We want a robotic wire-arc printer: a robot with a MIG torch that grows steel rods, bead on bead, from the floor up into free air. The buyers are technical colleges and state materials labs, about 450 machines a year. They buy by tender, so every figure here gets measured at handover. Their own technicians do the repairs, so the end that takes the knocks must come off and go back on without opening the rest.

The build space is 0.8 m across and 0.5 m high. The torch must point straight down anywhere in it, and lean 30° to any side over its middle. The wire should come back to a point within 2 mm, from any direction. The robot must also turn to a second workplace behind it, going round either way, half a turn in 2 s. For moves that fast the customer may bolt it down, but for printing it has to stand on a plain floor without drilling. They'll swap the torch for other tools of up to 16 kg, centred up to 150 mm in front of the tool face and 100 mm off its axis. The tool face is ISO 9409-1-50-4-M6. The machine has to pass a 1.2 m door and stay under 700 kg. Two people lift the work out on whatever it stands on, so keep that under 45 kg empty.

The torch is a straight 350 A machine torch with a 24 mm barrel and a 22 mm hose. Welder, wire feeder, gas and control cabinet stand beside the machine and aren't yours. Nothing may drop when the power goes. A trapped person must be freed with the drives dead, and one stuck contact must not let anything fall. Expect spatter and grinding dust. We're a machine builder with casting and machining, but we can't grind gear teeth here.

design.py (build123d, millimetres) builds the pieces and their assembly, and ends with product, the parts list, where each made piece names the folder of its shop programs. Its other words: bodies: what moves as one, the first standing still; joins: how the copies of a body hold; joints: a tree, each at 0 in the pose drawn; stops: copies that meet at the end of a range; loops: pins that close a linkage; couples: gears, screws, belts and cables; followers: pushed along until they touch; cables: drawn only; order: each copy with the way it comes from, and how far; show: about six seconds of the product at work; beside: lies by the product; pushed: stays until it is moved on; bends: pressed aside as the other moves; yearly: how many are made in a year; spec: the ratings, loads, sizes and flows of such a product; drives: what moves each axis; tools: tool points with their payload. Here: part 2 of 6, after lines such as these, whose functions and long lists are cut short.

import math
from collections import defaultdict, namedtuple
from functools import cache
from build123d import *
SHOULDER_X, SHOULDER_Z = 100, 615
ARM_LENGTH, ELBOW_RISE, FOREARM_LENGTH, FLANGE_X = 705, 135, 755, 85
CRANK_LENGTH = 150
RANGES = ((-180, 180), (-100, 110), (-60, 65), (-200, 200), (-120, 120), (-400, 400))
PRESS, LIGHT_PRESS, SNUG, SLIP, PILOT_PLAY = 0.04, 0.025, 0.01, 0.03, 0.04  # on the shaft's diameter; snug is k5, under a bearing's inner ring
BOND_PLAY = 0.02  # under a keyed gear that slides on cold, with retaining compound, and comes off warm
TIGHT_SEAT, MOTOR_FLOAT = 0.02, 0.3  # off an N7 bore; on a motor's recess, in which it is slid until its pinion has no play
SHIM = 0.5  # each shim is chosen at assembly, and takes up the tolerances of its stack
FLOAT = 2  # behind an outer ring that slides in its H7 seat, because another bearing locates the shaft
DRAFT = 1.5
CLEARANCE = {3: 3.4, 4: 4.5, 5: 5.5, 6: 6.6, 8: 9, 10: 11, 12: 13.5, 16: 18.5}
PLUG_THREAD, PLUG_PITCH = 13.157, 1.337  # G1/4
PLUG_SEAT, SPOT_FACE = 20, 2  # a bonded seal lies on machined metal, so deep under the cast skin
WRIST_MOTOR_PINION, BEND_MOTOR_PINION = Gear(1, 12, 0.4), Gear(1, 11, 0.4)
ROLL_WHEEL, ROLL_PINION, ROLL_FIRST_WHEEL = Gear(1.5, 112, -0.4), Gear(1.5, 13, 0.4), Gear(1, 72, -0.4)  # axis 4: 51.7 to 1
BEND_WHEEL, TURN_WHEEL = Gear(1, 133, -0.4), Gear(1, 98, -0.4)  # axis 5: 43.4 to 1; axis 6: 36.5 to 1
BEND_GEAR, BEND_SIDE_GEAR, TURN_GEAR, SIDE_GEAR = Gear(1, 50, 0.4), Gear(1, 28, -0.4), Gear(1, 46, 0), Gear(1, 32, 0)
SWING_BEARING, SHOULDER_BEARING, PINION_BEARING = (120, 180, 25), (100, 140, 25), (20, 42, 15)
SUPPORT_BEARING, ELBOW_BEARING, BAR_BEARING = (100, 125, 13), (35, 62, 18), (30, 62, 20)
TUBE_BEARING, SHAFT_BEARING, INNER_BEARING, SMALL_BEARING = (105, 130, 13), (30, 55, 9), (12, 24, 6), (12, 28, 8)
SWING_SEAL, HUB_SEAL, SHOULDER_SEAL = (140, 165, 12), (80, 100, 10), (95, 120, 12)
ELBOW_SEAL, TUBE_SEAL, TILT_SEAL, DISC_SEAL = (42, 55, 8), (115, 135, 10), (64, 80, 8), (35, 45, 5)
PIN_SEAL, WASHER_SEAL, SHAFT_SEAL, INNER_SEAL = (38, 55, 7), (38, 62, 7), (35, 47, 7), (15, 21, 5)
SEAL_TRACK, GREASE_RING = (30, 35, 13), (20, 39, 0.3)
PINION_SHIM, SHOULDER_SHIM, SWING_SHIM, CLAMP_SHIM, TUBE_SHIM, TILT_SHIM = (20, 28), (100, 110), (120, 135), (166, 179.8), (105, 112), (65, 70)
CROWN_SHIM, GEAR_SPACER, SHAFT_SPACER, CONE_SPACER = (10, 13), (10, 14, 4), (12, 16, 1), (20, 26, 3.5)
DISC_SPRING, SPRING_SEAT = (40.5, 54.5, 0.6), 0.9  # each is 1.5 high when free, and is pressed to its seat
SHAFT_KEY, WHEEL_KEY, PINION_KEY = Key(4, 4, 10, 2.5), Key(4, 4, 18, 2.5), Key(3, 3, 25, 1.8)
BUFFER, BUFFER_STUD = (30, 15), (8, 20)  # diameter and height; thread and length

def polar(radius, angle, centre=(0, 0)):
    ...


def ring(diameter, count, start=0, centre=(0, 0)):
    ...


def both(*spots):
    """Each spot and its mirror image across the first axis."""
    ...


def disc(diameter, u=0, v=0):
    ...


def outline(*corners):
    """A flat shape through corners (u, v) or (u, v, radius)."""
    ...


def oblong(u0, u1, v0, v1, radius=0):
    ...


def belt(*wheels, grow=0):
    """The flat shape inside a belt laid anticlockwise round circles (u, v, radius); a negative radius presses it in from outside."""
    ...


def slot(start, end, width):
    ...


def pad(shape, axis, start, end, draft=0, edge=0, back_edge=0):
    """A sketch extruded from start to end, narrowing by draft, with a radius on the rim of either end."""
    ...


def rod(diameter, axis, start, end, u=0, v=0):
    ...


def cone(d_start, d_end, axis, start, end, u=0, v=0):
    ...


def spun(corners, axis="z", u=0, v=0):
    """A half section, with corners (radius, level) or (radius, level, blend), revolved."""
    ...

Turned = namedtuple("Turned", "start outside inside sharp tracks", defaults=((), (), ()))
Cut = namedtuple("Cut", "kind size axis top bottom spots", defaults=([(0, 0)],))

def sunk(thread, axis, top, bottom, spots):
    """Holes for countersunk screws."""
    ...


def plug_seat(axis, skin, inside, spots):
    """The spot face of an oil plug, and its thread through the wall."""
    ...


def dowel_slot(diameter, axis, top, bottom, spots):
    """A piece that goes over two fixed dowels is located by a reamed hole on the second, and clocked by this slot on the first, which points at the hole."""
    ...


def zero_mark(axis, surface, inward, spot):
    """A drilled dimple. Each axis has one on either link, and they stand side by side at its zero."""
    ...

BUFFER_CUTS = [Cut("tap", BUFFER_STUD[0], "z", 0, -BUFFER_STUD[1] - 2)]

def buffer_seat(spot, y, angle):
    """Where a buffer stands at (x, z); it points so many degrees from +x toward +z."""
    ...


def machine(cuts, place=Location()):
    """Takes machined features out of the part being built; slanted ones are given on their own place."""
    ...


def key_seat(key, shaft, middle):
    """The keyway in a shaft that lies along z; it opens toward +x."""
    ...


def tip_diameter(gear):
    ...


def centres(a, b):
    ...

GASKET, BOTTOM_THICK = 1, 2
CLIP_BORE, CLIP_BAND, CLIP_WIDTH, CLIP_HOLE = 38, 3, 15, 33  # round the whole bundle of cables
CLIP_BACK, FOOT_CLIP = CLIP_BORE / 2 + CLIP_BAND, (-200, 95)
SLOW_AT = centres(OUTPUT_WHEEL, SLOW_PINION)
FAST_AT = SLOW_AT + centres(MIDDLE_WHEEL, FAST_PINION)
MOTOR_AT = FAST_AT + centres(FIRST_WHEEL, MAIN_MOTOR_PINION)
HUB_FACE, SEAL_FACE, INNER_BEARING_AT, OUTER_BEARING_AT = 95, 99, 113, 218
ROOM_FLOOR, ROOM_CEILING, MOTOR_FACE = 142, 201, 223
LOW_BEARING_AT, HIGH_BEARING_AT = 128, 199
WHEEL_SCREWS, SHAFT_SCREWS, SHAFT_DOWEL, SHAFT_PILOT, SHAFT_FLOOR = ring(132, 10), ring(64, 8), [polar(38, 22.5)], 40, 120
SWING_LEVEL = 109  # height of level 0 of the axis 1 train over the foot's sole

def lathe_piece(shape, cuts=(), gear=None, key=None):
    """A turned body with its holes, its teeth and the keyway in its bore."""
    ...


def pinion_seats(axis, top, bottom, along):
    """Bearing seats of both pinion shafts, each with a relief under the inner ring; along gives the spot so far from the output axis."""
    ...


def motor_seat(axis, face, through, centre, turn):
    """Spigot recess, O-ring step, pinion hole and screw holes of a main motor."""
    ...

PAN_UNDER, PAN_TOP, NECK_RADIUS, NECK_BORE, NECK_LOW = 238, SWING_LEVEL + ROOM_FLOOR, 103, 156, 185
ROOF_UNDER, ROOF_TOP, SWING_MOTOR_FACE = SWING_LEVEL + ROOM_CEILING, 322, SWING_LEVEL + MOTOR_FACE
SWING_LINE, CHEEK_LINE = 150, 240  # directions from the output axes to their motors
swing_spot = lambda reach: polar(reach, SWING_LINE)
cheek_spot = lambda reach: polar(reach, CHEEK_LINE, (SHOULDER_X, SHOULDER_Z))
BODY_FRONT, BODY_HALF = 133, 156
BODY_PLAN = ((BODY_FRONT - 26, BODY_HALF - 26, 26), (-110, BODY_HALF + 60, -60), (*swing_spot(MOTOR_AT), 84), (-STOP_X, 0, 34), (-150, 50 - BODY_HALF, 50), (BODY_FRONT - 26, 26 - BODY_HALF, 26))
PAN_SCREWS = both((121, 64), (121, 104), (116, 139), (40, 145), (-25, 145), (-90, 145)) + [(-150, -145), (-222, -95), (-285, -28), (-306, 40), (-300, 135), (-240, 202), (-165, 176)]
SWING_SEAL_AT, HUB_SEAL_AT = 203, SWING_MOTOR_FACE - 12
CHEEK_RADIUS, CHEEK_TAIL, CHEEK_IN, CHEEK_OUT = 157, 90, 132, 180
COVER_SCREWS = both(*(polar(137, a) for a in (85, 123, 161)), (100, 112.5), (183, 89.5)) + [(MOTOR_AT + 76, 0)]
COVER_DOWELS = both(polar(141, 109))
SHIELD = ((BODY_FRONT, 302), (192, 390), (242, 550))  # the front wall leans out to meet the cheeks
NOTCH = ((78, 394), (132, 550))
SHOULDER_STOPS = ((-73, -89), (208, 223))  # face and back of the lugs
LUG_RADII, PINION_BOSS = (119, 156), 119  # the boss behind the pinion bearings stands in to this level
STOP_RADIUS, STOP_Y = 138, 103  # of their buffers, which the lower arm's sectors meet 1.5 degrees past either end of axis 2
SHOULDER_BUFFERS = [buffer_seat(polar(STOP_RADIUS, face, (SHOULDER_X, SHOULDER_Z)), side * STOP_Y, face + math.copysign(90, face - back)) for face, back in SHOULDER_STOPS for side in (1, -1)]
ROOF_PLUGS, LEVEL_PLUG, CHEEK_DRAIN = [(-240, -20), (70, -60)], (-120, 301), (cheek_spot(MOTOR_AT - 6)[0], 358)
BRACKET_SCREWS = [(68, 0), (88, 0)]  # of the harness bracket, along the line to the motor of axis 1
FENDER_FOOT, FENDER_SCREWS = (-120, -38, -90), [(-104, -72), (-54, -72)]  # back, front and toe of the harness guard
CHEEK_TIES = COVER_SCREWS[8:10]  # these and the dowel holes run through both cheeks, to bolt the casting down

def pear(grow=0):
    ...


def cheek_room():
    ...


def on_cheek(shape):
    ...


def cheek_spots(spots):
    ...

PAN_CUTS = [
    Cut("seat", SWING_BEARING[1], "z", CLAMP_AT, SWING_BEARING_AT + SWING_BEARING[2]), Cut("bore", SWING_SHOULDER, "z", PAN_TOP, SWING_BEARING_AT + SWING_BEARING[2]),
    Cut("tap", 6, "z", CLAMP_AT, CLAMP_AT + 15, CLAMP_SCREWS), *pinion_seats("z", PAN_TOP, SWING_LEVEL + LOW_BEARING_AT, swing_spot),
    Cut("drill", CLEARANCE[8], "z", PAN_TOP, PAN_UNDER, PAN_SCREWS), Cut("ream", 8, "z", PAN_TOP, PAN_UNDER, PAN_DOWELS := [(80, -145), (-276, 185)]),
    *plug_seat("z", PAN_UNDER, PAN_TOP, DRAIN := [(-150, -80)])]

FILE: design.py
@cache
def housing_casting():
    (knee_x, knee_z), (top_x, top_z) = SHIELD[1:]
    with BuildPart() as housing:
        add(pad(belt(*BODY_PLAN), "z", PAN_TOP, ROOF_TOP, edge=8))
        add(pad(oblong(-45, 35, BODY_HALF - 10, BODY_HALF + 14, 8), "z", PAN_TOP, 269, edge=3))
        # front wall and side webs: one leaning block, hollowed from behind and notched for the lower arm
        block = pad(outline((-122, 290), (BODY_FRONT - 8.5, 290), (knee_x, knee_z, 250), (top_x, top_z), (100, 600), (-122, top_z, 30)), "y", -BODY_HALF + 0.5, BODY_HALF - 0.5)
        block = block.fillet(16, [e for e in block.edges() if abs(e.center().Y) > 150 and e.center().X > 130 and 295 < e.center().Z < top_z])
        trough = pad(outline((-200, ROOF_TOP - 1), (BODY_FRONT - 4, ROOF_TOP - 1, 20), (knee_x - 16, knee_z + 2, 250), (top_x - 16, top_z + 4), (top_x - 16, 700), (-200, 700)), "y", -CHEEK_IN - 2, CHEEK_IN + 2)
        notch = pad(outline((-NOTCH[0][0], NOTCH[0][1], 10), (*NOTCH[0], 10), (NOTCH[1][0] + 4, NOTCH[1][1] + 10), (-NOTCH[1][0] - 4, NOTCH[1][1] + 10)), "x", 150, 300)
        block -= trough + notch
        add(block.fillet(5, [e for e in block.edges() if abs(e.center().Y) < 1 and abs(e.center().Z - NOTCH[0][1]) < 0.1]))
        for side in (1, -1):
            add(pad(on_cheek(pear()), "y", side * CHEEK_OUT, side * CHEEK_IN, edge=12))
            add(spun([(0, side * 140), (104, side * 140), (80, side * SEAL_FACE, 6), (0, side * SEAL_FACE)], "y", SHOULDER_X, SHOULDER_Z))
            add(pad(slot(cheek_spot(SLOW_AT), cheek_spot(FAST_AT), 68), "y", side * 136, side * PINION_BOSS, draft=12, edge=4))
            hub = cone(262, 252, "y", side * 85, side * HUB_FACE, SHOULDER_X, SHOULDER_Z)  # room for the lower arm
            for a, b in SHOULDER_STOPS:
                lug = outline(*(polar(r, angle, (SHOULDER_X, SHOULDER_Z)) + (3,) for r, angle in zip(LUG_RADII + LUG_RADII[::-1], (a, a, b, b))))
                add(pad(lug, "y", side * 146, side * (STOP_Y - BUFFER[0] / 2 - 1)) - hub)
            add(pad(on_cheek(cheek_room()), "y", side * (CHEEK_OUT + 1), side * ROOM_FLOOR, edge=3), mode=Mode.SUBTRACT)
        add(pad(disc(164, *swing_spot(MOTOR_AT)), "z", ROOF_TOP - 10, SWING_MOTOR_FACE))
        add(pad(belt((0, 0, 66), (*swing_spot(FAST_AT), 36)), "z", ROOF_TOP - 2, SWING_MOTOR_FACE - 2, draft=10, edge=3))
        add(pad(oblong(FENDER_FOOT[0] - 2, FENDER_FOOT[1] + 2, FENDER_FOOT[2] - 2, -44, 6), "z", ROOF_TOP - 2, SWING_MOTOR_FACE, draft=DRAFT))
        room = belt(*BODY_PLAN, grow=-22).fuse(disc(244), disc(104, *swing_spot(FAST_AT))).clean().face()
        add(pad(room, "z", PAN_TOP - 1, ROOF_UNDER), mode=Mode.SUBTRACT)
    return housing.part


def cheek_cuts(side):
    level = lambda h: side * h
    centre = [(SHOULDER_X, SHOULDER_Z)]
    return [Cut("bore", 150, "y", level(ROOM_FLOOR), level(138), centre), Cut("seat", SHOULDER_BEARING[1], "y", level(138), level(INNER_BEARING_AT), centre), Cut("bore", 128, "y", level(INNER_BEARING_AT), level(INNER_BEARING_AT - 1), centre),
            Cut("seat", SHOULDER_SEAL[1], "y", level(INNER_BEARING_AT - 1), level(SEAL_FACE), centre), *pinion_seats("y", level(ROOM_FLOOR), level(LOW_BEARING_AT), cheek_spot),
            Cut("tap", 10, "y", level(CHEEK_OUT), level(CHEEK_OUT - 18), cheek_spots(COVER_SCREWS)), Cut("ream", 8, "y", level(CHEEK_OUT), level(CHEEK_OUT - 11), cheek_spots(COVER_DOWELS)),
            Cut("drill", CLEARANCE[6], "y", level(CHEEK_OUT), level(CHEEK_IN - 6), cheek_spots(COVER_DOWELS + CHEEK_TIES)), Cut("tap", PLUG_THREAD, "y", level(ROOM_FLOOR), level(CHEEK_IN), [CHEEK_DRAIN])]


HOUSING_CUTS = [
    *pinion_seats("z", ROOF_UNDER, SWING_LEVEL + HIGH_BEARING_AT + GREASE_RING[2] + PINION_BEARING[2], swing_spot),
    Cut("tap", 8, "z", PAN_TOP, PAN_TOP + 20, PAN_SCREWS), dowel_slot(8, "z", PAN_TOP, PAN_TOP + 11, PAN_DOWELS), Cut("ream", 8, "z", PAN_TOP, PAN_TOP + 11, PAN_DOWELS[1:]),
    Cut("tap", 6, "z", SWING_MOTOR_FACE - 2, SWING_MOTOR_FACE - 15, [swing_spot(reach) for reach, _ in BRACKET_SCREWS]),
    Cut("seat", HUB_SEAL[1], "z", HUB_SEAL_AT + HUB_SEAL[2], HUB_SEAL_AT), Cut("bore", 90, "z", HUB_SEAL_AT, ROOF_UNDER),
    *motor_seat("z", SWING_MOTOR_FACE, ROOF_UNDER, swing_spot(MOTOR_AT), SWING_LINE), *plug_seat("z", ROOF_TOP, ROOF_UNDER, ROOF_PLUGS),
    *plug_seat("y", -BODY_HALF, 22 - BODY_HALF, [LEVEL_PLUG]), *cheek_cuts(1), *cheek_cuts(-1)]
HOUSING_HOLES = [Cut("tap", 8, "z", SWING_MOTOR_FACE, SWING_MOTOR_FACE - 13, FENDER_SCREWS), zero_mark("z", SHOULDER_Z + CHEEK_RADIUS, -1, (SHOULDER_X, -CHEEK_IN - 15))]


def make_gear_housing():
    with BuildPart() as housing:
        add(housing_casting())
        machine(HOUSING_CUTS + HOUSING_HOLES)
        for place in SHOULDER_BUFFERS:
            machine(BUFFER_CUTS, place)
    return housing.part


# The harness bracket stands on the roof and holds the upper clip over the hub of axis 1
HANGER_THICK, HANGER_BEND, HANGER_FOOT, HANGER_TIP, HANGER_CLIP = 5, 5, (58, 98, -12), 23, 32
HANGER_CUTS = [Cut("tap", 6, "y", CLIP_BACK, CLIP_BACK + HANGER_THICK, [(CLIP_HOLE, HANGER_CLIP)])]


def hanger_side(low=0, shift=0):
    """The upright, from a height on; on the flat blank it lies so much further out."""
    back, front, _ = HANGER_FOOT
    under, top = shift + HANGER_CLIP - 10, shift + HANGER_CLIP + 10
    return outline((back, low), (front, low), (front, top, 15), (HANGER_TIP, top, 5), (HANGER_TIP, under, 5), (back, under, 4))


def make_harness_bracket():
    back, front, toe = HANGER_FOOT
    outer, top = CLIP_BACK + HANGER_THICK, HANGER_CLIP + 10
    with BuildPart() as bracket:
        add(pad(outline((toe, 0), (outer, 0, HANGER_BEND + HANGER_THICK), (outer, top), (CLIP_BACK, top), (CLIP_BACK, HANGER_THICK, HANGER_BEND), (toe, HANGER_THICK)), "x", HANGER_TIP, front))
        add(pad(hanger_side(), "y", toe, outer), mode=Mode.INTERSECT)
        machine([Cut("drill", CLEARANCE[6], "z", HANGER_THICK, 0, BRACKET_SCREWS), *HANGER_CUTS])
    return bracket.part


# The harness guard stands on the roof, between the bar's lower eye and the wrist's harness, which it leads in to the shoulder axis
FENDER_Y, FENDER_FAN, FENDER_CLAMP, FENDER_LEAN = -45, 80, (-45, 178), 10  # its clamp leans so many degrees forward
FENDER_CUTS = sunk(6, "y", FENDER_Y + HANGER_THICK, FENDER_Y, [FENDER_CLAMP])


def fender_side(low=0, shift=0):
    """The upright, from a height on; on the flat blank it lies so much further out."""
    (back, front, _), middle = FENDER_FOOT, SHOULDER_Z - SWING_MOTOR_FACE
    ahead, behind, top = SHOULDER_X + FENDER_FAN, SHOULDER_X - FENDER_FAN, middle + FENDER_FAN
    corners = (front, 130, 30), (ahead, middle - 50, 70), (ahead, top, 70), (behind, top, 70), (behind, middle - 15, 20), (-75, 213, 30), (back, 140, 60)
    return outline((back, low), (front, low), *((x, z + shift, radius) for x, z, radius in corners))


def make_harness_guard():
    back, _, toe = FENDER_FOOT
    outer, top = FENDER_Y + HANGER_THICK, SHOULDER_Z - SWING_MOTOR_FACE + FENDER_FAN
    with BuildPart() as guard:
        add(pad(outline((toe, 0), (outer, 0, HANGER_BEND + HANGER_THICK), (outer, top), (FENDER_Y, top), (FENDER_Y, HANGER_THICK, HANGER_BEND), (toe, HANGER_THICK)), "x", back, SHOULDER_X + FENDER_FAN))
        add(pad(fender_side(), "y", toe, outer), mode=Mode.INTERSECT)
        machine([Cut("drill", CLEARANCE[8], "z", HANGER_THICK, 0, FENDER_SCREWS), *FENDER_CUTS])
    return guard.part


COVER_RIM, COVER_CROWN, COVER_FLAT, COVER_SEAT = 208, 256, 78, 200
COVER_BOSSES, FILLER_SEAT = [polar(104, 95), polar(100, -107)], 252
COVER_PIPS = [polar(88, a) for a in (58, -58, 180)]


@cache
def cover_casting():
    with BuildPart() as cover:
        add(pad(pear(), "z", CHEEK_OUT, COVER_RIM, draft=3, edge=4))
        add(spun([(0, 195), (CHEEK_RADIUS - 3, 195), (CHEEK_RADIUS - 4, COVER_RIM - 1, 12), (127, 240, 90), (COVER_FLAT + 3, COVER_CROWN - 2), (COVER_FLAT, COVER_CROWN), (0, COVER_CROWN)]))
        add(pad(belt((SLOW_AT, 0, 58), (MOTOR_AT - 50, 0, 66)), "z", COVER_RIM - 2, MOTOR_FACE - 2, draft=20, edge=3))
        add(pad(oblong(MOTOR_AT - 64, MOTOR_AT + 64, -64, 64, 14), "z", COVER_RIM - 6, MOTOR_FACE, draft=3))
        add([pad(disc(40, *spot), "z", 225, COVER_CROWN - 1, draft=12, edge=4) for spot in COVER_BOSSES])
        add([pad(disc(18, *spot), "z", 240, COVER_CROWN, draft=10, edge=2) for spot in COVER_PIPS])
        add([cone(24, 52, "z", COVER_SEAT + 2, COVER_CROWN - 5, *spot) for spot in COVER_SCREWS[:2] + COVER_SCREWS[4:6]], mode=Mode.SUBTRACT)  # scallops round the screw heads
        add([pad(slot(*spots, 44), "z", COVER_CROWN - 5, COVER_SEAT + 2.5, draft=11.5) for spots in zip(COVER_SCREWS[2:4], COVER_DOWELS)], mode=Mode.SUBTRACT)
        add([cone(23, 32, "z", COVER_SEAT + 2, COVER_CROWN - 15, *spot) for spot in COVER_SCREWS[6:10]], mode=Mode.SUBTRACT)
        add(pad(cheek_room(), "z", CHEEK_OUT - 1, ROOM_CEILING, draft=3, edge=3), mode=Mode.SUBTRACT)
        add(spun([(0, 195), (107, 195), (104, 230, 6), (84, 234, 5), (81, OUTER_BEARING_AT - 2, 2), (0, OUTER_BEARING_AT - 2)]), mode=Mode.SUBTRACT)
    return cover.part


COVER_CUTS = [
    Cut("seat", SHOULDER_BEARING[1], "z", OUTER_BEARING_AT - 2, OUTER_BEARING_AT + SHOULDER_BEARING[2]), Cut("bore", 128, "z", 243, 246),
    *pinion_seats("z", ROOM_CEILING, HIGH_BEARING_AT + PINION_BEARING[2], lambda reach: (reach, 0)),
    Cut("drill", CLEARANCE[10], "z", CHEEK_OUT, COVER_RIM, COVER_SCREWS), Cut("ream", 8, "z", CHEEK_OUT, COVER_SEAT + 2.5, COVER_DOWELS[1:]),
    dowel_slot(8, "z", CHEEK_OUT, CHEEK_OUT + 11, COVER_DOWELS), Cut("drill", 7, "z", CHEEK_OUT, COVER_SEAT + 2.5, COVER_DOWELS[:1]),
    Cut("bore", 20, "z", COVER_RIM + 1, COVER_SEAT, COVER_SCREWS), *motor_seat("z", MOTOR_FACE, ROOM_CEILING, (MOTOR_AT, 0), 0),
    Cut("bore", PLUG_SEAT, "z", COVER_CROWN - 1, FILLER_SEAT, FILLER := COVER_BOSSES[:1]), Cut("tap", PLUG_THREAD, "z", FILLER_SEAT, COVER_CROWN - 18, FILLER), Cut("bore", 11, "z", COVER_CROWN - 18, 222, FILLER),
    Cut("drill", 4, "z", COVER_CROWN, COVER_CROWN - 5, COVER_PIPS)]


@cache
def make_shoulder_cover():
    with BuildPart() as cover:
        add(cover_casting())
        machine(COVER_CUTS)
    return cover.part


# ================================================================ lower arm, crank and parallel bar
ARM_HALF, NECK_HALF, ARM_WALL, ARM_DRAFT, FORK_HALF = 80, 58, 12, 4, 68
EAR_RADIUS, HEAD_RADIUS = 140, 43
ARM_SIDE = ((0, 0, EAR_RADIUS), (127, -28, 24), (-10, 270, 152), (105, 497, 22), (330, 700, -268), (0, ARM_LENGTH, HEAD_RADIUS), (-124, 575, -120), (-60, 190, -56))
CORE_TOP = 655
ARM_CORE = ((138, -170), (138, 60), (117, 490, 30), (80, 556, 60), (46, CORE_TOP), (-4, CORE_TOP), (9, 590, 60), (9, 165), (-170, 165), (-170, -170))
NECK_FROM, NECK_TO, NECK_LEAN = 556, 581, 17  # the shoulders of the neck drop toward the front
SLOT_HALF, SLOT_FROM = 22, 586
# The back wall runs on up to the elbow, and ties the head's two halves against the thrust of their tapered bearings. It leans like the bar behind it
TIE_FRONT, TIE_THICK, TIE_LEAN, TIE_TOP, TIE_BLEND = -2, 13, 10, 700, 12
DAMPED_TO = RANGES[2][1] + 5  # the head is relieved for the upper arm until the damper is pressed so far
ARCH_HALF, ARCH_TOP = 52, 62
CAM_RADII, CAM_ANGLES, CAM_OUT = (126, 152), (45, 100), 119  # stop sectors of axis 2
RETAINER = (106, 1)  # the disc between crank and output shaft that keeps the support bearing on
CRANK_FACE, HUB_INSIDE = HUB_FACE - RETAINER[1], 62
SUPPORT_AT = CRANK_FACE - SUPPORT_BEARING[2]  # arm and crank are each located by their own tapered bearings, so this one's outer ring floats
DAMPER_LOW, DAMPER_HIGH, DAMPER_SCREW = 486, 514, (108, 500)
STUB_PILOT, STUB_FROM = 30, 45
ARM_BACK, ARM_INSIDE, ARM_CLAMPS = -4, 9, [(0, 320), (0, 500)]  # the back wall and the harness clamps on it
EAR_FACE, EAR_LEAN = HUB_FACE - 3, 20
EAR_CLAMP = polar(111, 35)  # inside the right ear, out of the bar's reach, and so far forward that the slack folds in a wide loop


@cache
def arm_casting():
    lean = Pos(0, 0, NECK_FROM) * Rot(0, NECK_LEAN, 0)
    tie, landed = Pos(TIE_FRONT, 0, CORE_TOP) * Rot(0, -TIE_LEAN, 0), Pos(0, 0, ARM_LENGTH) * Rot(0, DAMPED_TO, 0)
    step = NECK_TO - NECK_FROM
    neck = lambda wall: pad(outline((ARM_HALF - wall + 4, -8 - wall / 2), (NECK_HALF - wall, step - wall / 2, 20), (NECK_HALF - wall, 300), (120, 300), (120, -8 - wall / 2)), "x", -200, 300).moved(lean)
    with BuildPart() as half:
        add(pad(belt(*ARM_SIDE), "y", 0, ARM_HALF, draft=ARM_DRAFT))
        add(neck(0), mode=Mode.SUBTRACT)
        fillet([e for e in half.edges() if e.bounding_box().min.Y > 50 and not (e.geom_type == GeomType.LINE and abs(e.tangent_at().dot(lean.x_axis.direction)) > 0.999)], 8)
        add(spun([(0, 70), (128, 70), (128, ARM_HALF + 1), (124, EAR_FACE, 3), (0, EAR_FACE)], "y"))
        add(rod(150, "y", ARM_HALF, HUB_FACE))
        (inner, outer), (front, rear) = CAM_RADII, CAM_ANGLES
        sector = disc(2 * outer).cut(disc(2 * inner - 12)) & outline((0, 0), polar(300, front), polar(300, rear))
        add(pad(sector.face(), "y", ARM_HALF - 10, CAM_OUT - 11))
        add([pad((sector.face() & outline((0, 0), polar(300, a), polar(300, b))).face(), "y", CAM_OUT - 12, CAM_OUT) for a, b in ((front, front + 17), (front + 23, front + 37), (rear - 13, rear))])
        add(pad(outline(*ARM_CORE), "y", -1, FORK_HALF) - neck(ARM_WALL), mode=Mode.SUBTRACT)
        add(pad(oblong(-ARCH_HALF, ARCH_HALF, -200, ARCH_TOP, 22), "x", 120, 170), mode=Mode.SUBTRACT)
        add(pad(oblong(-SLOT_HALF, SLOT_HALF, SLOT_FROM, 800, SLOT_HALF - 1), "x", 30, 130), mode=Mode.SUBTRACT)
        add(pad(oblong(0, 80, -SLOT_HALF, SLOT_HALF, 5), "z", -15, 120).moved(tie), mode=Mode.SUBTRACT)
        add(pad(oblong(-SLOT_HALF, SLOT_HALF, TIE_TOP, 800, TIE_BLEND), "x", -60, 0), mode=Mode.SUBTRACT)  # the harness leaves over the tie
        add(pad(oblong(-60, -TIE_THICK, -34, 34, 6), "z", -60, 120).moved(tie), mode=Mode.SUBTRACT)  # room for the bar
        add(pad(oblong(-20, CASE_FRONT + 8, CASE_KEEL - 1, 80, 10), "y", -1, LUG_IN).moved(landed), mode=Mode.SUBTRACT)  # room for the gear case
        add(rod(2 * HEAD_RADIUS - 26, "y", NECK_HALF - 4, NECK_HALF + 0.5, 0, ARM_LENGTH))
        add(rod(26, "y", ARM_HALF - 24, ARM_HALF + 1, *DAMPER_SCREW))
        add(pad(outline((118, 0), (131, 0), (126, ARM_HALF - 5, 6), (118, ARM_HALF - 5)), "z", DAMPER_HIGH + 0.5, DAMPER_HIGH + 7))  # the ledge over the damper
    with BuildPart() as arm:
        add(half.part)
        mirror(about=Plane.XZ)
        add(cone(124, 108, "y", -FORK_HALF - 1, -HUB_INSIDE))
    return arm.part


def shaft_face(side, level, depth):
    """Pilot, dowel hole and threads where an output shaft is bolted on."""
    face, turn = side * level, lambda spots: [(u, -side * v) for u, v in spots]
    return [Cut("seat", SHAFT_PILOT, "y", face, face - side * 5), Cut("tap", 12, "y", face, face - side * depth, turn(SHAFT_SCREWS)), Cut("ream", 10, "y", face, face - side * 13, turn(SHAFT_DOWEL))]


HEAD_FACE = NECK_HALF + 0.5
ARM_CUTS = [
    *shaft_face(-1, HUB_FACE, HUB_FACE - HUB_INSIDE), Cut("seat", SUPPORT_BEARING[1], "y", HUB_FACE, SUPPORT_AT - FLOAT), Cut("bore", 118, "y", SUPPORT_AT - FLOAT, FORK_HALF),
    *(cut for side in (1, -1) for cut in (
        Cut("seat", STUB_PILOT, "y", side * HEAD_FACE, side * (STUB_FROM - 1), [(0, ARM_LENGTH)]), Cut("tap", 12, "y", side * (STUB_FROM - 1), side * SLOT_HALF, [(0, ARM_LENGTH)]),
        Cut("tap", 6, "y", side * (ARM_HALF + 1), side * (ARM_HALF - 24), [DAMPER_SCREW])))]
ARM_HOLES = [*sunk(6, "x", ARM_BACK, ARM_INSIDE, ARM_CLAMPS), *sunk(6, "y", -EAR_FACE, -FORK_HALF, [EAR_CLAMP]), zero_mark("z", CAM_RADII[1], -1, (0, 5 - CAM_OUT)), zero_mark("z", ARM_LENGTH + HEAD_RADIUS - 3.3, -1, (0, -47))]


def make_lower_arm():
    with BuildPart() as arm:
        add(arm_casting())
        machine(ARM_CUTS + ARM_HOLES)
    return arm.part


DAMPER_WRAP, DAMPER_CUTS = ARM_HALF + 7, [Cut("drill", CLEARANCE[6], "y", side * (ARM_HALF + 7), side * (ARM_HALF + 1), [DAMPER_SCREW]) for side in (1, -1)]


def damper_outline():
    half = [(96, DAMPER_WRAP, 3), (133, DAMPER_WRAP, 9), (138, 44, 30), (154, 22, 20)]
    inside = [(128.8, 0), (123.4, ARM_HALF + 1, 3), (96, ARM_HALF + 1)]
    return outline(*half, *((x, -y, r) for x, y, r in half[::-1]), *((x, -y, *r) for x, y, *r in inside[:0:-1]), *inside)


def make_damper():
    """A rubber yoke on the front of the lower arm; the upper arm lands on it just past the end of axis 3."""
    with BuildPart() as damper:
        add(pad(damper_outline(), "z", DAMPER_LOW, DAMPER_HIGH))
        add(pad(oblong(96, 170, DAMPER_LOW - 0.1, DAMPER_HIGH + 0.1, 12), "y", -100, 100), mode=Mode.INTERSECT)
        machine(DAMPER_CUTS)
    return damper.part


BAR_Y, PIN_FACE, PIN_SEAT = -18, 1, 30
CRANK_PARTING, CRANK_BACK, LEVER_BACK = 44, 58, 42


def pin_seat(back):
    """A bar pin is pressed in from the bar's side, and drawn home by a screw from behind."""
    eye, floor = [(-CRANK_LENGTH, 0)], PIN_FACE + 33
    return [Cut("seat", PIN_SEAT, "y", PIN_FACE, floor, eye), *sunk(8, "y", back, floor, eye)]

@cache
def crank_casting():
    web = belt((0, 0, 56), (-CRANK_LENGTH, 0, 33))
    with BuildPart() as crank:
        add([pad(web, "y", CRANK_PARTING, level, draft=3, edge=4) for level in (CRANK_PARTING - 16, CRANK_BACK)])
        add(pad(disc(62, -CRANK_LENGTH, 0), "y", CRANK_PARTING - 10, PIN_FACE, draft=3))
        add(cone(110, 108, "y", CRANK_PARTING, SUPPORT_AT))
        add(rod(SUPPORT_BEARING[0], "y", SUPPORT_AT, CRANK_FACE))
        add(cone(84, 66, "y", CRANK_PARTING - 17, CRANK_PARTING + 8), mode=Mode.SUBTRACT)
    return crank.part


CRANK_CUTS = [*shaft_face(1, CRANK_FACE, 28), *pin_seat(CRANK_BACK)]


def make_crank():
    with BuildPart() as crank:
        add(crank_casting())
        machine(CRANK_CUTS)
    return crank.part


def make_retaining_disc():
    with BuildPart() as retainer:
        with BuildSketch():
            Circle(RETAINER[0] / 2)
            Circle((SHAFT_PILOT + 0.5) / 2, mode=Mode.SUBTRACT)
            with Locations(*SHAFT_SCREWS):
                Circle(CLEARANCE[12] / 2, mode=Mode.SUBTRACT)
            with Locations(*SHAFT_DOWEL):
                Circle(10.5 / 2, mode=Mode.SUBTRACT)
        extrude(amount=RETAINER[1])
    return retainer.part


PIN_COLLAR = PIN_FACE - BAR_Y - BAR_BEARING[2] / 2
BAR_PIN = Turned(-32, [(PIN_SEAT + PRESS, 0), (PIN_SEAL[0], PIN_COLLAR), (BAR_BEARING[0] + SNUG, PIN_COLLAR + BAR_BEARING[2] - 0.5)])
BAR_PIN_CUTS = [Cut("tap", 8, "z", BAR_PIN.outside[-1][1], BAR_PIN.outside[-1][1] - 16), Cut("tap", 8, "z", BAR_PIN.start, BAR_PIN.start + 18)]
LOCKING_WASHER = Turned(0, [(WASHER_SEAL[0], WASHER_SEAL[2])])
LOCKING_WASHER_CUTS = sunk(8, "z", WASHER_SEAL[2], 0, [(0, 0)])
BAR_HALF, BAR_EYE, BAR_DEPTH, BAR_BOW = 13, 40, 32, 32
EYE_HALF = BAR_BEARING[2] / 2 + PIN_SEAL[2]  # an open bearing, packed with grease between two lip seals


@cache
def make_bar_pin():
    return lathe_piece(BAR_PIN, BAR_PIN_CUTS)


@cache
def make_locking_washer():
    return lathe_piece(LOCKING_WASHER, LOCKING_WASHER_CUTS)


def bar_shank(depth, start, end):
    """The shank bows toward the lower arm in its middle."""
    line = [(0, start), (0, 160), (BAR_BOW, 295), (BAR_BOW, 440), (0, 625), (0, end)]
    blends = [0.4 * depth, 200, 200, 200, 200, 0.4 * depth]
    return outline(*((x + depth / 2, z, r) for (x, z), r in zip(line, blends)), *((x - depth / 2, z, r) for (x, z), r in zip(line[::-1], blends)))


@cache
def bar_casting():
    with BuildPart() as bar:
        add(pad(bar_shank(BAR_DEPTH, 15, ARM_LENGTH - 15), "y", 0, BAR_HALF - 1, draft=3, edge=3))
        add([cone(2 * BAR_EYE + 1.5, 2 * BAR_EYE, "y", 0, EYE_HALF, 0, z) for z in (0, ARM_LENGTH)])
        add(pad(bar_shank(BAR_DEPTH - 15, 55, ARM_LENGTH - 55), "y", BAR_HALF, 4, draft=12, edge=2), mode=Mode.SUBTRACT)
        mirror(about=Plane.XZ)
    return bar.part


BAR_EYES = [(0, 0), (0, ARM_LENGTH)]
BAR_HOLES = [(0, 75), (0, ARM_LENGTH - 75)]  # they bolt the casting down on the mill
BAR_CUTS = [Cut("drill", CLEARANCE[6], "y", -BAR_HALF, BAR_HALF, BAR_HOLES), Cut("seat", BAR_BEARING[1] - TIGHT_SEAT, "y", -EYE_HALF, BAR_BEARING[2] / 2, BAR_EYES), Cut("seat", PIN_SEAL[1], "y", EYE_HALF, BAR_BEARING[2] / 2, BAR_EYES)]


def make_parallel_bar():
    with BuildPart() as bar:
        add(bar_casting())
        machine(BAR_CUTS)
    return bar.part


# ================================================================ upper arm
LUG_IN, LUG_OUT, ELBOW_BOSS, ELBOW_FACE, ELBOW_BEARING_AT = 60, 87, 43, 102, 70
# The stub's shoulder stands clear of the cone, which slides on its seat: the two lock nuts centre the arm and preload both bearings.
LOCK_NUT_AT, STUB_SEAT, STUB_END = ELBOW_BEARING_AT + ELBOW_BEARING[2], 83, 97
STUB_SHOULDER, STUB_THREAD_FROM = ELBOW_BEARING_AT - 1, LOCK_NUT_AT - 3
STUB_SHAFT = Turned(STUB_FROM, [(STUB_PILOT - SLIP, HEAD_FACE), (ELBOW_SEAL[0], STUB_SHOULDER), (ELBOW_BEARING[0], STUB_END)], [(CLEARANCE[12], STUB_SEAT), (20, STUB_END)])  # its end is M35 x 1.5


@cache
def make_stub_shaft():
    return lathe_piece(STUB_SHAFT)


forearm = lambda y, z: (y, ELBOW_RISE + z)  # a spot given from the forearm's axis
CASE_BACK, CASE_FLOOR, CASE_FRONT, CASE_RADIUS, CASE_ROOM, CASE_KEEL = 55, 106, 114, 106, 89, 38
BARREL_RADIUS, BARREL_FRONT, REAR_BEARING_AT, FRONT_BEARING_AT = 73, 283, 112, 255
TUBE_SEAL_AT, ROLL_REAR_AT = BARREL_FRONT - TUBE_SEAL[2], 48
ROLL_LINE, BEND_LINE, TURN_LINE, ROLL_MOTOR_LINE, MOTOR_LEANS = 169, -16, 62, -68, (22, -28, -118)
ROLL_AT = polar(centres(ROLL_WHEEL, ROLL_PINION), ROLL_LINE)
WRIST_MOTORS = [polar(centres(ROLL_FIRST_WHEEL, WRIST_MOTOR_PINION), ROLL_MOTOR_LINE, ROLL_AT), polar(centres(BEND_WHEEL, BEND_MOTOR_PINION), BEND_LINE), polar(centres(TURN_WHEEL, WRIST_MOTOR_PINION), TURN_LINE)]
PLATE_PLAN = ((*forearm(0, 0), CASE_RADIUS), (*forearm(*ROLL_AT), 54), (*forearm(*WRIST_MOTORS[0]), 47), (*forearm(-30, -52), 45), (*forearm(30, -52), 45), (*forearm(*WRIST_MOTORS[1]), 48))
PLATE_BACK, PLATE_SEAT = 39, 45.5
PLATE_SCREWS = [forearm(*polar(98, a)) for a in (14, 48, 82, 116, 218, 244, 296)] + [forearm(*polar(47, a, ROLL_AT)) for a in (130, 200)] + [forearm(*polar(104, -20))]
PLATE_DOWELS = [forearm(*polar(98, 31)), forearm(*polar(47, 165, ROLL_AT))]
LUG_SIDE = ((272, 140, 12), (190, 140), (70, 100), (62, 40, 12), (-10, 40), (-10, -30), (84, -62, 50))
HATCH_AT, HATCH, HATCH_EAR, HATCH_FACE, HATCH_THICK = (152, ELBOW_RISE), (66, 86), 8, 94, 5
HATCH_HOLES = both((-25, 35), (25, 35))
HATCH_SCREWS = [(HATCH_AT[0] + u, HATCH_AT[1] + v) for u, v in HATCH_HOLES]
LOAD_BOSSES = [(206, ELBOW_RISE + 35), (206, ELBOW_RISE - 35)]  # tapped for extra equipment
NOSE_BOSS = (264, ELBOW_RISE + 3)
# The lever that the parallel bar pulls is a closed yoke on both elbow bosses, so that the bar's force runs between its arms
LEVER_PLAN = ((0, -LUG_OUT), (0, LUG_OUT), (-68, LUG_OUT, 20), (-104, LEVER_BACK - 2, 25), (-CRANK_LENGTH, LEVER_BACK - 2), (-CRANK_LENGTH, PIN_FACE + 3), (-105, PIN_FACE + 3, 3), (-105, -44, 25), (-72, -LUG_OUT, 20))
LEVER_LOW, LEVER_HIGH, LEVER_EYE, YOKE_FRONT = -32, 34, 66, -58  # its top leaves a straight way to the motor plate and its screws
YOKE_WINDOW = ((10, 60), (YOKE_FRONT, 60), (YOKE_FRONT, 9, 10), (-96, LEVER_LOW), (-96, -60), (10, -60))  # clear of the lower arm's back
BAR_TUNNEL = (BAR_Y - 24, PIN_FACE + 3, -60, 2, 10)
LEVER_STOP, LEVER_PAD = -63, 49  # a buffer under the eye lands on the lower arm's back 3 degrees past the end of axis 3
LEVER_BUFFER = buffer_seat(polar(LEVER_PAD, LEVER_STOP, (-CRANK_LENGTH, 0)), (PIN_FACE + LEVER_BACK) / 2, LEVER_STOP)
RIM_PADS = ((74, 50, 111), (51, 9, 110), (42, 9, 110))  # on the gear case: direction, width, reach
# The case has its own oil, shut in by three seals round the tube and the drive shafts. It is filled by measure, 1.1 of its 1.35 litres, so that every mesh dips however the arm points.
CASE_PLUGS = [forearm(ROLL_AT[0] - 22, ROLL_AT[1] - 22), forearm(-30, -76)]


def hatch_outline(grow=0):
    (u, v), ear, hollow = HATCH_HOLES[2], HATCH_EAR, 40
    return belt((u, v, ear), (0, v + 5 + hollow, -hollow), (-u, v, ear), (-u - 4 - hollow, 0, -hollow), (-u, -v, ear), (0, -v - 5 - hollow, -hollow), (u, -v, ear), (u + 4 + hollow, 0, -hollow), grow=grow)


def lever():
    with BuildPart() as yoke:
        add(pad(outline(*LEVER_PLAN), "z", LEVER_LOW, LEVER_HIGH))
        add(pad(outline(*YOKE_WINDOW), "y", -LUG_IN, LUG_IN), mode=Mode.SUBTRACT)
        add(pad(oblong(*BAR_TUNNEL), "x", YOKE_FRONT, -112), mode=Mode.SUBTRACT)
        add([pad(outline((YOKE_FRONT - 1, side * 44), (YOKE_FRONT - 1, side * (LUG_IN + 1)), (YOKE_FRONT + 13, side * (LUG_IN + 1))), "z", 19, LEVER_HIGH) for side in (1, -1)])
        add(pad(disc(LEVER_EYE, -CRANK_LENGTH, 0), "y", PIN_FACE, LEVER_BACK, edge=4))
        add(cone(36, 32, "z", -LEVER_PAD + 10, 0).moved(LEVER_BUFFER))
    return yoke.part


@cache
def upper_casting():
    with BuildPart() as upper:
        add(spun([(0, CASE_BACK), (CASE_RADIUS - 1, CASE_BACK), (CASE_RADIUS - 2, CASE_FRONT - 2, 9), (BARREL_RADIUS + 1, 132, 14), (BARREL_RADIUS - 1, 235, 100), (BARREL_RADIUS + 1, 268, 30), (BARREL_RADIUS + 1, BARREL_FRONT), (0, BARREL_FRONT)], "x", 0, ELBOW_RISE))
        add(pad(belt((*forearm(-25, 22), 70), (*forearm(*ROLL_AT), 53), (*forearm(-60, -25), 42)), "x", CASE_BACK, CASE_FRONT + 8, draft=2, edge=9))
        add(pad(belt(*PLATE_PLAN), "x", CASE_BACK, CASE_BACK + 22, edge=8))
        add(pad(oblong(-LUG_IN, LUG_IN, 0, CASE_KEEL), "x", 40, 140), mode=Mode.SUBTRACT)
        for side in (1, -1):
            add(pad(outline(*LUG_SIDE), "y", side * LUG_IN, side * LUG_OUT, edge=4))
            add(pad(outline((side * 40, 100), (side * (LUG_IN + 1), 62), (side * (LUG_IN + 1), 130)), "x", CASE_FRONT - 10, 180))
            add(pad(disc(2 * ELBOW_BOSS), "y", side * LUG_IN, side * ELBOW_FACE, edge=2.5))
            blend = spun([(0, side * (LUG_OUT - 1)), (ELBOW_BOSS + 9, side * (LUG_OUT - 1)), (ELBOW_BOSS + 9, side * LUG_OUT), (ELBOW_BOSS - 0.2, side * LUG_OUT, 8), (ELBOW_BOSS - 0.2, side * (LUG_OUT + 9)), (0, side * (LUG_OUT + 9))], "y")
            add(blend & pad(outline((0, 0), (16, 35), (70, 35), (70, -20), (52, -46), (16, -34)), "y", side * LUG_IN, side * ELBOW_FACE))
            add(pad(slot((132, 44), (68, -12), 30), "y", side * (LUG_OUT - 4), side * (LUG_OUT + 8), draft=15, edge=6))
            add(pad(disc(20, *NOSE_BOSS), "y", side * 60, side * (LUG_OUT + 3), edge=2))
        add(pad(hatch_outline(11).moved(Pos(*HATCH_AT)), "y", 45, HATCH_FACE, draft=9))
        add([pad(oblong(80, reach, -width / 2, width / 2, 3).moved(Pos(0, ELBOW_RISE) * Rot(0, 0, angle)), "x", CASE_BACK + 2, CASE_BACK + 24, edge=2) for angle, width, reach in RIM_PADS])
        add([pad(slot(spot, (spot[0] - 22, spot[1]), 22), "y", 50, HATCH_FACE - 1, draft=2, edge=2) for spot in LOAD_BOSSES])
        add(lever())
        room = disc(2 * CASE_ROOM, *forearm(0, 0)).fuse(belt((*forearm(-50, 10), 48), (*forearm(*ROLL_AT), 40)), disc(26, *forearm(*WRIST_MOTORS[0]))).clean().face()
        add(pad(room, "x", CASE_BACK - 1, CASE_FLOOR), mode=Mode.SUBTRACT)
        add(rod(122, "x", CASE_FLOOR - 1, BARREL_FRONT + 1, 0, ELBOW_RISE), mode=Mode.SUBTRACT)
        add(pad(oblong(HATCH_AT[0] - 17, HATCH_AT[0] + 19, HATCH_AT[1] - 26, HATCH_AT[1] + 26, 8), "y", 40, HATCH_FACE + 1), mode=Mode.SUBTRACT)
    return upper.part


UPPER_CUTS = [
    Cut("seat", TUBE_BEARING[1], "x", CASE_FLOOR, REAR_BEARING_AT + TUBE_BEARING[2], [forearm(0, 0)]), Cut("seat", TUBE_BEARING[1], "x", TUBE_SEAL_AT, FRONT_BEARING_AT, [forearm(0, 0)]),
    Cut("seat", TUBE_SEAL[1], "x", BARREL_FRONT, TUBE_SEAL_AT, [forearm(0, 0)]),
    Cut("seat", SMALL_BEARING[1], "x", CASE_FLOOR, 113, [forearm(*ROLL_AT)]), Cut("bore", 23, "x", 113, 114, [forearm(*ROLL_AT)]),
    Cut("tap", 6, "x", CASE_BACK, CASE_BACK + 13, PLATE_SCREWS), Cut("ream", 6, "x", CASE_BACK, CASE_BACK + 9, PLATE_DOWELS),
    *(cut for side in (1, -1) for cut in (
        Cut("seat", ELBOW_BEARING[1] - TIGHT_SEAT, "y", side * ELBOW_FACE, side * ELBOW_BEARING_AT), Cut("seat", ELBOW_SEAL[1], "y", side * ELBOW_BEARING_AT, side * LUG_IN),
        Cut("tap", 8, "y", side * (LUG_OUT + 3), side * (LUG_OUT - 9), [NOSE_BOSS]))),
    Cut("pocket", oblong(-36, 38, -48, 48, 10), "y", HATCH_FACE + 10, HATCH_FACE, [HATCH_AT]), Cut("tap", 6, "y", HATCH_FACE, HATCH_FACE - 13, HATCH_SCREWS), Cut("tap", 8, "y", HATCH_FACE - 1, HATCH_FACE - 15, LOAD_BOSSES),
    *pin_seat(LEVER_BACK), *plug_seat("x", CASE_FRONT + 8, CASE_FLOOR, CASE_PLUGS[:1])]
UPPER_MARKS = [zero_mark("z", ELBOW_BOSS, -1, (0, -LUG_IN - 5)), zero_mark("y", -BARREL_RADIUS - 1, 1, (BARREL_FRONT - 5, ELBOW_RISE))]


def make_upper_housing():
    with BuildPart() as upper:
        add(upper_casting())
        machine(UPPER_CUTS + UPPER_MARKS)
        machine(BUFFER_CUTS, LEVER_BUFFER)
    return upper.part


HATCH_PAD, HATCH_RISE = oblong(-14, 14, -30, 30, 4), 3
HATCH_CUTS = [Cut("drill", CLEARANCE[6], "z", HATCH_THICK, 0, HATCH_HOLES)]


def make_hatch():
    with BuildPart() as hatch:
        extrude(hatch_outline(), HATCH_THICK, dir=(0, 0, 1))
        add(pad(HATCH_PAD, "z", HATCH_THICK, HATCH_THICK + HATCH_RISE))
        machine(HATCH_CUTS)
    return hatch.part


def make_hatch_gasket():
    with BuildPart() as gasket:
        extrude(hatch_outline(), GASKET, dir=(0, 0, 1))
        add(pad(oblong(-18, 18, -26, 26, 8), "z", 0, GASKET), mode=Mode.SUBTRACT)
        machine(HATCH_CUTS)
    return gasket.part


WRIST_MOTOR_SPIGOT, WRIST_MOTOR_BOLTS, WRIST_MOTOR_SIZE, WRIST_MOTOR_LENGTH = 35, 73, 64, 150
WRIST_MOTOR_SCREWS = [forearm(*spot) for motor, lean in zip(WRIST_MOTORS, MOTOR_LEANS) for spot in ring(WRIST_MOTOR_BOLTS, 4, 45 + lean, motor)]
HOOD_POSTS = [forearm(82, 38), forearm(-35, 42), forearm(0, -52)]
MOTOR_SPOTS = [forearm(*motor) for motor in WRIST_MOTORS]
PLATE_CUTS = [
    Cut("bore", 28, "x", CASE_BACK, 46, [forearm(0, 0)]), Cut("seat", SMALL_BEARING[1], "x", CASE_BACK, ROLL_REAR_AT - FLOAT, [forearm(*ROLL_AT)]),
    Cut("drill", CLEARANCE[6], "x", CASE_BACK, PLATE_BACK, PLATE_SCREWS), Cut("drill", 18, "x", CASE_BACK, PLATE_BACK, MOTOR_SPOTS),
    dowel_slot(6, "x", CASE_BACK, CASE_BACK - 9, PLATE_DOWELS), Cut("ream", 6, "x", CASE_BACK, CASE_BACK - 9, PLATE_DOWELS[1:]),
    Cut("bore", 11, "x", PLATE_BACK, PLATE_SEAT, PLATE_SCREWS), Cut("bore", 42.5, "x", PLATE_BACK, PLATE_BACK + 2.3, MOTOR_SPOTS), Cut("bore", WRIST_MOTOR_SPIGOT + MOTOR_FLOAT, "x", PLATE_BACK + 2.3, PLATE_BACK + 4.5, MOTOR_SPOTS),
    Cut("tap", 6, "x", PLATE_BACK, PLATE_BACK + 12, WRIST_MOTOR_SCREWS), Cut("tap", 8, "x", PLATE_BACK, PLATE_BACK + 10.5, HOOD_POSTS),  # blind, to keep the oil in
    Cut("tap", PLUG_THREAD, "x", PLATE_BACK, CASE_BACK, CASE_PLUGS[1:])]


def make_motor_plate():
    with BuildPart() as plate:
        add(pad(belt(*PLATE_PLAN), "x", PLATE_BACK, CASE_BACK))
        machine(PLATE_CUTS)
    return plate.part


HOOD_FRONT, HOOD_BACK, HOOD_WALL, HOOD_SEAT, HOOD_LID = -92, -143, 4, -101, 2
HOOD_PLAN = ((58, 138, 86), (-70, 124, 64), (30, 30, -30), (88, 8, 24), (109, 8, 24), (142, 68, -6), (100, 112, 48))
HOOD_SCREWS = [polar(abs(radius - 7), angle, (u, v)) for (u, v, radius), angles in zip(HOOD_PLAN, ((55,), (110, 190, 265), (80,), (250,), (), (170,), (15,))) for angle in angles]
HOOD_NOTCH = ((25, 232), (103, 232), (70, 184, 6), (25, 163))  # beside the top motor
HOOD_GLANDS, GLAND_SEAT = [(78, 52), (107, 36)], HOOD_FRONT - HOOD_WALL + 0.5
HOOD_POST = (14, 2.5)


@cache
def hood_casting():
    with BuildPart() as hood:
        add(pad(belt(*HOOD_PLAN), "x", HOOD_BACK, HOOD_FRONT, draft=3, edge=10))
        add(pad(belt(*HOOD_PLAN, grow=-HOOD_WALL), "x", HOOD_BACK - 1, HOOD_FRONT - HOOD_WALL, draft=3, edge=6), mode=Mode.SUBTRACT)
        add([cone(13, 10, "x", HOOD_BACK, HOOD_BACK + 18, *spot) for spot in HOOD_SCREWS])
        add([cone(18, 20, "x", HOOD_SEAT, HOOD_FRONT - 2, *spot) for spot in HOOD_POSTS])
        half = WRIST_MOTOR_SIZE / 2 + 3.5
        add([pad(oblong(-half, half, -half, half, 12).moved(Pos(*spot) * Rot(0, 0, lean)), "x", HOOD_FRONT + 1, HOOD_FRONT - 23) for spot, lean in zip(MOTOR_SPOTS, MOTOR_LEANS)], mode=Mode.SUBTRACT)
        add(pad(outline(*HOOD_NOTCH), "x", HOOD_FRONT + 1, HOOD_FRONT - 23), mode=Mode.SUBTRACT)
    return hood.part


HOOD_CUTS = [Cut("tap", 5, "x", HOOD_BACK, HOOD_BACK + 12, HOOD_SCREWS), Cut("drill", CLEARANCE[8], "x", HOOD_FRONT, HOOD_SEAT, HOOD_POSTS), Cut("drill", 20.5, "x", HOOD_FRONT, HOOD_FRONT - HOOD_WALL, HOOD_GLANDS),
             Cut("bore", 29, "x", GLAND_SEAT - 2, GLAND_SEAT, HOOD_GLANDS)]


def make_hood():
    with BuildPart() as hood:
        add(hood_casting())
        machine(HOOD_CUTS)
    return hood.part


def make_hood_lid():
    with BuildPart() as lid:
        extrude(belt(*HOOD_PLAN, grow=1), HOOD_LID, dir=(0, 0, 1))
        with Locations(*HOOD_SCREWS):
            Hole(CLEARANCE[5] / 2)
    return lid.part


@cache
def make_hood_post():
    with BuildPart() as post:
        Cylinder(HOOD_POST[0] / 2, PLATE_BACK - HOOD_FRONT, align=(Align.CENTER, Align.CENTER, Align.MIN))
        Hole(HOOD_POST[0] / 2 - HOOD_POST[1])
    return post.part


# ================================================================ forearm: levels are measured forward from the elbow
WRIST_FACE, TUBE_FLANGE = FOREARM_LENGTH - 152, 14
FLANGE_HALF, FLANGE_CORNER = (65, 59), 36
WRIST_FASTENERS = [(50, 27), (33, 44), (-33, 44), (-50, -27), (-33, -44), (33, -44)]
WRIST_DOWELS = [(-50, 27), (50, -27)]
ROLL_SCREWS, ROLL_WEB, ROLL_PILOT, ROLL_BEARING_AT, ROLL_KEY = ring(87, 8), 92, 68, 105, 62
# The outer drive shaft runs in a ball bearing and a lip seal at either end of the tube, whose hollow stays dry.
# Two nested pairs of disc springs in front of the rear ring load both bearings and hold the shafts back; they lie flat before the bend gear can touch the side gear.
SHAFT_BEARINGS = (116, WRIST_FACE - SHAFT_BEARING[2])
SPRINGS_AT = SHAFT_BEARINGS[0] + SHAFT_BEARING[2]
SPRINGS_END = SPRINGS_AT + 2 * (SPRING_SEAT + DISC_SPRING[2])
SHAFT_SEALS = (SPRINGS_END + SHAFT_SEAL[2] + 1, SHAFT_BEARINGS[1] - SHAFT_SEAL[2] - 1)  # their dry sides
TUBE_SHOULDER, FLANGE_BACK, FLANGE_COLLAR = FRONT_BEARING_AT + TUBE_BEARING[2], WRIST_FACE - TUBE_FLANGE, 47
TUBE_JOURNALS = [(TUBE_BEARING[0] / 2, REAR_BEARING_AT), (TUBE_BEARING[0] / 2, 127), (51.5, 129), (51.5, FRONT_BEARING_AT - 4), (TUBE_BEARING[0] / 2, FRONT_BEARING_AT - 2), (TUBE_BEARING[0] / 2, TUBE_SHOULDER),
                 (TUBE_SEAL[0] / 2 - 2, TUBE_SHOULDER), (TUBE_SEAL[0] / 2, TUBE_SHOULDER + 6), (TUBE_SEAL[0] / 2, BARREL_FRONT + 2), (BARREL_RADIUS - 1, BARREL_FRONT + 2)]  # a cone leads the lip onto its track
TUBE_SKIN = [(BARREL_RADIUS - 1, 292, 3), (52.5, 312, 24), (46.8, 508), (46, 510), (45, WRIST_FACE - 8)]
TUBE_CORE = [(20, WRIST_FACE + 1), (20, SHAFT_SEALS[1] - 4, 3), (38, WRIST_FACE - 29, 8), (39, 540), (45, 300, 200), (44, 150, 10), (21, SHAFT_SEALS[0] + 4, 3), (21, REAR_BEARING_AT - 1)]


def flange_outline(grow=0):
    y, z = (half + grow for half in FLANGE_HALF)
    return oblong(-y, y, -z, z, FLANGE_CORNER + grow)


@cache
def tube_casting():
    with BuildPart() as tube:
        add(spun([(0, REAR_BEARING_AT), *TUBE_JOURNALS, *TUBE_SKIN, (0, WRIST_FACE - 8)]))
        add(pad(flange_outline(), "z", WRIST_FACE, FLANGE_BACK - SPOT_FACE, edge=4))
        add(spun([(0, WRIST_FACE + 1), *TUBE_CORE, (0, REAR_BEARING_AT - 1)]), mode=Mode.SUBTRACT)
    return tube.part


TUBE_CUTS = [
    Cut("seat", ROLL_PILOT, "z", REAR_BEARING_AT, SHAFT_BEARINGS[0]), Cut("seat", SHAFT_BEARING[1], "z", SHAFT_BEARINGS[0], SPRINGS_END), Cut("seat", SHAFT_SEAL[1], "z", SPRINGS_END, SHAFT_SEALS[0]),
    Cut("seat", SHAFT_BEARING[1], "z", WRIST_FACE, SHAFT_BEARINGS[1]), Cut("seat", SHAFT_SEAL[1], "z", SHAFT_BEARINGS[1], SHAFT_SEALS[1]), Cut("tap", 6, "z", REAR_BEARING_AT, REAR_BEARING_AT + 17, ROLL_SCREWS),
    Cut("drill", CLEARANCE[8], "z", WRIST_FACE, FLANGE_BACK - SPOT_FACE, WRIST_FASTENERS), Cut("ream", 8, "z", WRIST_FACE, WRIST_FACE - 9, WRIST_DOWELS)]
TUBE_MARK = zero_mark("x", 1 - BARREL_RADIUS, 1, (0, BARREL_FRONT + 5))


def make_forearm_tube():
    with BuildPart() as tube:
        add(tube_casting())
        add(spun([(FLANGE_COLLAR, FLANGE_BACK), (FLANGE_COLLAR, FLANGE_BACK - 4), (80, FLANGE_BACK - 4), (80, FLANGE_BACK)]), mode=Mode.SUBTRACT)  # the turned seat of the bonded seals
        machine([*TUBE_CUTS, TUBE_MARK])
    return tube.part


ROLL_WHEEL_SHAPE = Turned(85, [(tip_diameter(ROLL_WHEEL), 103), (TUBE_SHIM[1], REAR_BEARING_AT - SHIM), (TUBE_SHIM[0] - 1, REAR_BEARING_AT), (ROLL_PILOT + SNUG, 115.5)], [(140, ROLL_WEB), (60, 115.5)], [tip_diameter(ROLL_WHEEL), TUBE_SHIM[0] - 1])
ROLL_WHEEL_CUTS = [Cut("drill", CLEARANCE[6], "z", ROLL_WEB, REAR_BEARING_AT, ROLL_SCREWS)]
ROLL_FIRST_BORE = 14
ROLL_PINION_SHAPE = Turned(ROLL_REAR_AT, [(SMALL_BEARING[0] + SNUG, 56), (ROLL_FIRST_BORE + PRESS, 68), (16.5, 84), (tip_diameter(ROLL_PINION), 104), (16, ROLL_BEARING_AT), (SMALL_BEARING[0] + SNUG, 113)], (), [tip_diameter(ROLL_PINION)])
ROLL_PINION_CUTS = [key_seat(SHAFT_KEY, ROLL_FIRST_BORE, ROLL_KEY)]
ROLL_FIRST_SHAPE = Turned(58, [(tip_diameter(ROLL_FIRST_WHEEL), 68)], [(ROLL_FIRST_BORE, 68)], [tip_diameter(ROLL_FIRST_WHEEL)])
# The inner shaft runs in a bearing and a lip seal at either end of the outer one; a wave washer in front of the rear ring loads both bearings and holds the shaft back.
# Only the bend gear is shrunk on, on the bench and 100 K warm. The other gears are keyed and bonded, and held by an end screw or a circlip.
OUTER_END, INNER_END, OUTER_FROM, OUTER_TO, BEND_HUB = SHAFT_BEARING[0], INNER_BEARING[0], 70, 627, 42
INNER_BEARINGS, CIRCLIP_AT = (OUTER_FROM, OUTER_TO - INNER_BEARING[2]), 74
WAVE_AT = OUTER_FROM + INNER_BEARING[2]
INNER_SEALS = (WAVE_AT + FLOAT + INNER_SEAL[2] + 1, INNER_BEARINGS[1] - INNER_SEAL[2] - 1)  # their dry sides
SEAL_TRACKS = (SPRINGS_AT, SHAFT_BEARINGS[1] - SEAL_TRACK[2])
BEND_WHEEL_SHAPE = Turned(71, [(tip_diameter(BEND_WHEEL), 81), (BEND_HUB, SHAFT_BEARINGS[0])], [(46, CIRCLIP_AT), (OUTER_END, SHAFT_BEARINGS[0])], [tip_diameter(BEND_WHEEL)])
TURN_WHEEL_SHAPE = Turned(54, [(24, 58), (tip_diameter(TURN_WHEEL), 68), (24, OUTER_FROM - SHAFT_SPACER[2])], [(INNER_END, OUTER_FROM - SHAFT_SPACER[2])], [tip_diameter(TURN_WHEEL)])
BEND_GEAR_SHAPE = Turned(WRIST_FACE, [(BEND_HUB, 617), (tip_diameter(BEND_GEAR), OUTER_TO)], [(OUTER_END + SNUG - LIGHT_PRESS, OUTER_TO)], [tip_diameter(BEND_GEAR)])
TURN_GEAR_END = 641
TURN_GEAR_SHAPE = Turned(OUTER_TO + SHAFT_SPACER[2], [(tip_diameter(TURN_GEAR), 638), (23, TURN_GEAR_END)], [(INNER_END, TURN_GEAR_END)], [tip_diameter(TURN_GEAR)])
OUTER_SHAFT = Turned(OUTER_FROM, [(OUTER_END - BOND_PLAY, SHAFT_BEARINGS[0]), (OUTER_END + SNUG, SEAL_TRACKS[0] + SEAL_TRACK[2]), (32, SEAL_TRACKS[1]), (OUTER_END + SNUG, 618), (OUTER_END - 0.4, OUTER_TO)],
                     [(INNER_BEARING[1], WAVE_AT + FLOAT), (INNER_SEAL[1], INNER_SEALS[0]), (20, INNER_SEALS[1]), (INNER_SEAL[1], INNER_BEARINGS[1]), (INNER_BEARING[1], OUTER_TO)], [20, 32])
OUTER_KEYS, INNER_KEYS = ((WHEEL_KEY, 97), (SHAFT_KEY, 610)), ((SHAFT_KEY, 62), (SHAFT_KEY, 634))  # the outer shaft is a tube, and takes the inner one's small key
OUTER_SHAFT_CUTS = [key_seat(key, OUTER_END, middle) for key, middle in OUTER_KEYS]
INNER_FROM, INNER_TO = TURN_WHEEL_SHAPE.start + 0.5, TURN_GEAR_END - 0.5
INNER_SHAFT = Turned(INNER_FROM, [(INNER_END - BOND_PLAY, OUTER_FROM), (INNER_END + SNUG, WAVE_AT), (INNER_SEAL[0], INNER_SEALS[0] + 4), (16, INNER_SEALS[1] - 4), (INNER_SEAL[0], INNER_BEARINGS[1]), (INNER_END + SNUG, OUTER_TO),
                                  (INNER_END - BOND_PLAY, INNER_TO)], (), [16], [(INNER_SEAL[0], level, 0.5) for level in (WAVE_AT, INNER_BEARINGS[1])])
INNER_SHAFT_CUTS = [key_seat(key, INNER_END, middle) for key, middle in INNER_KEYS]
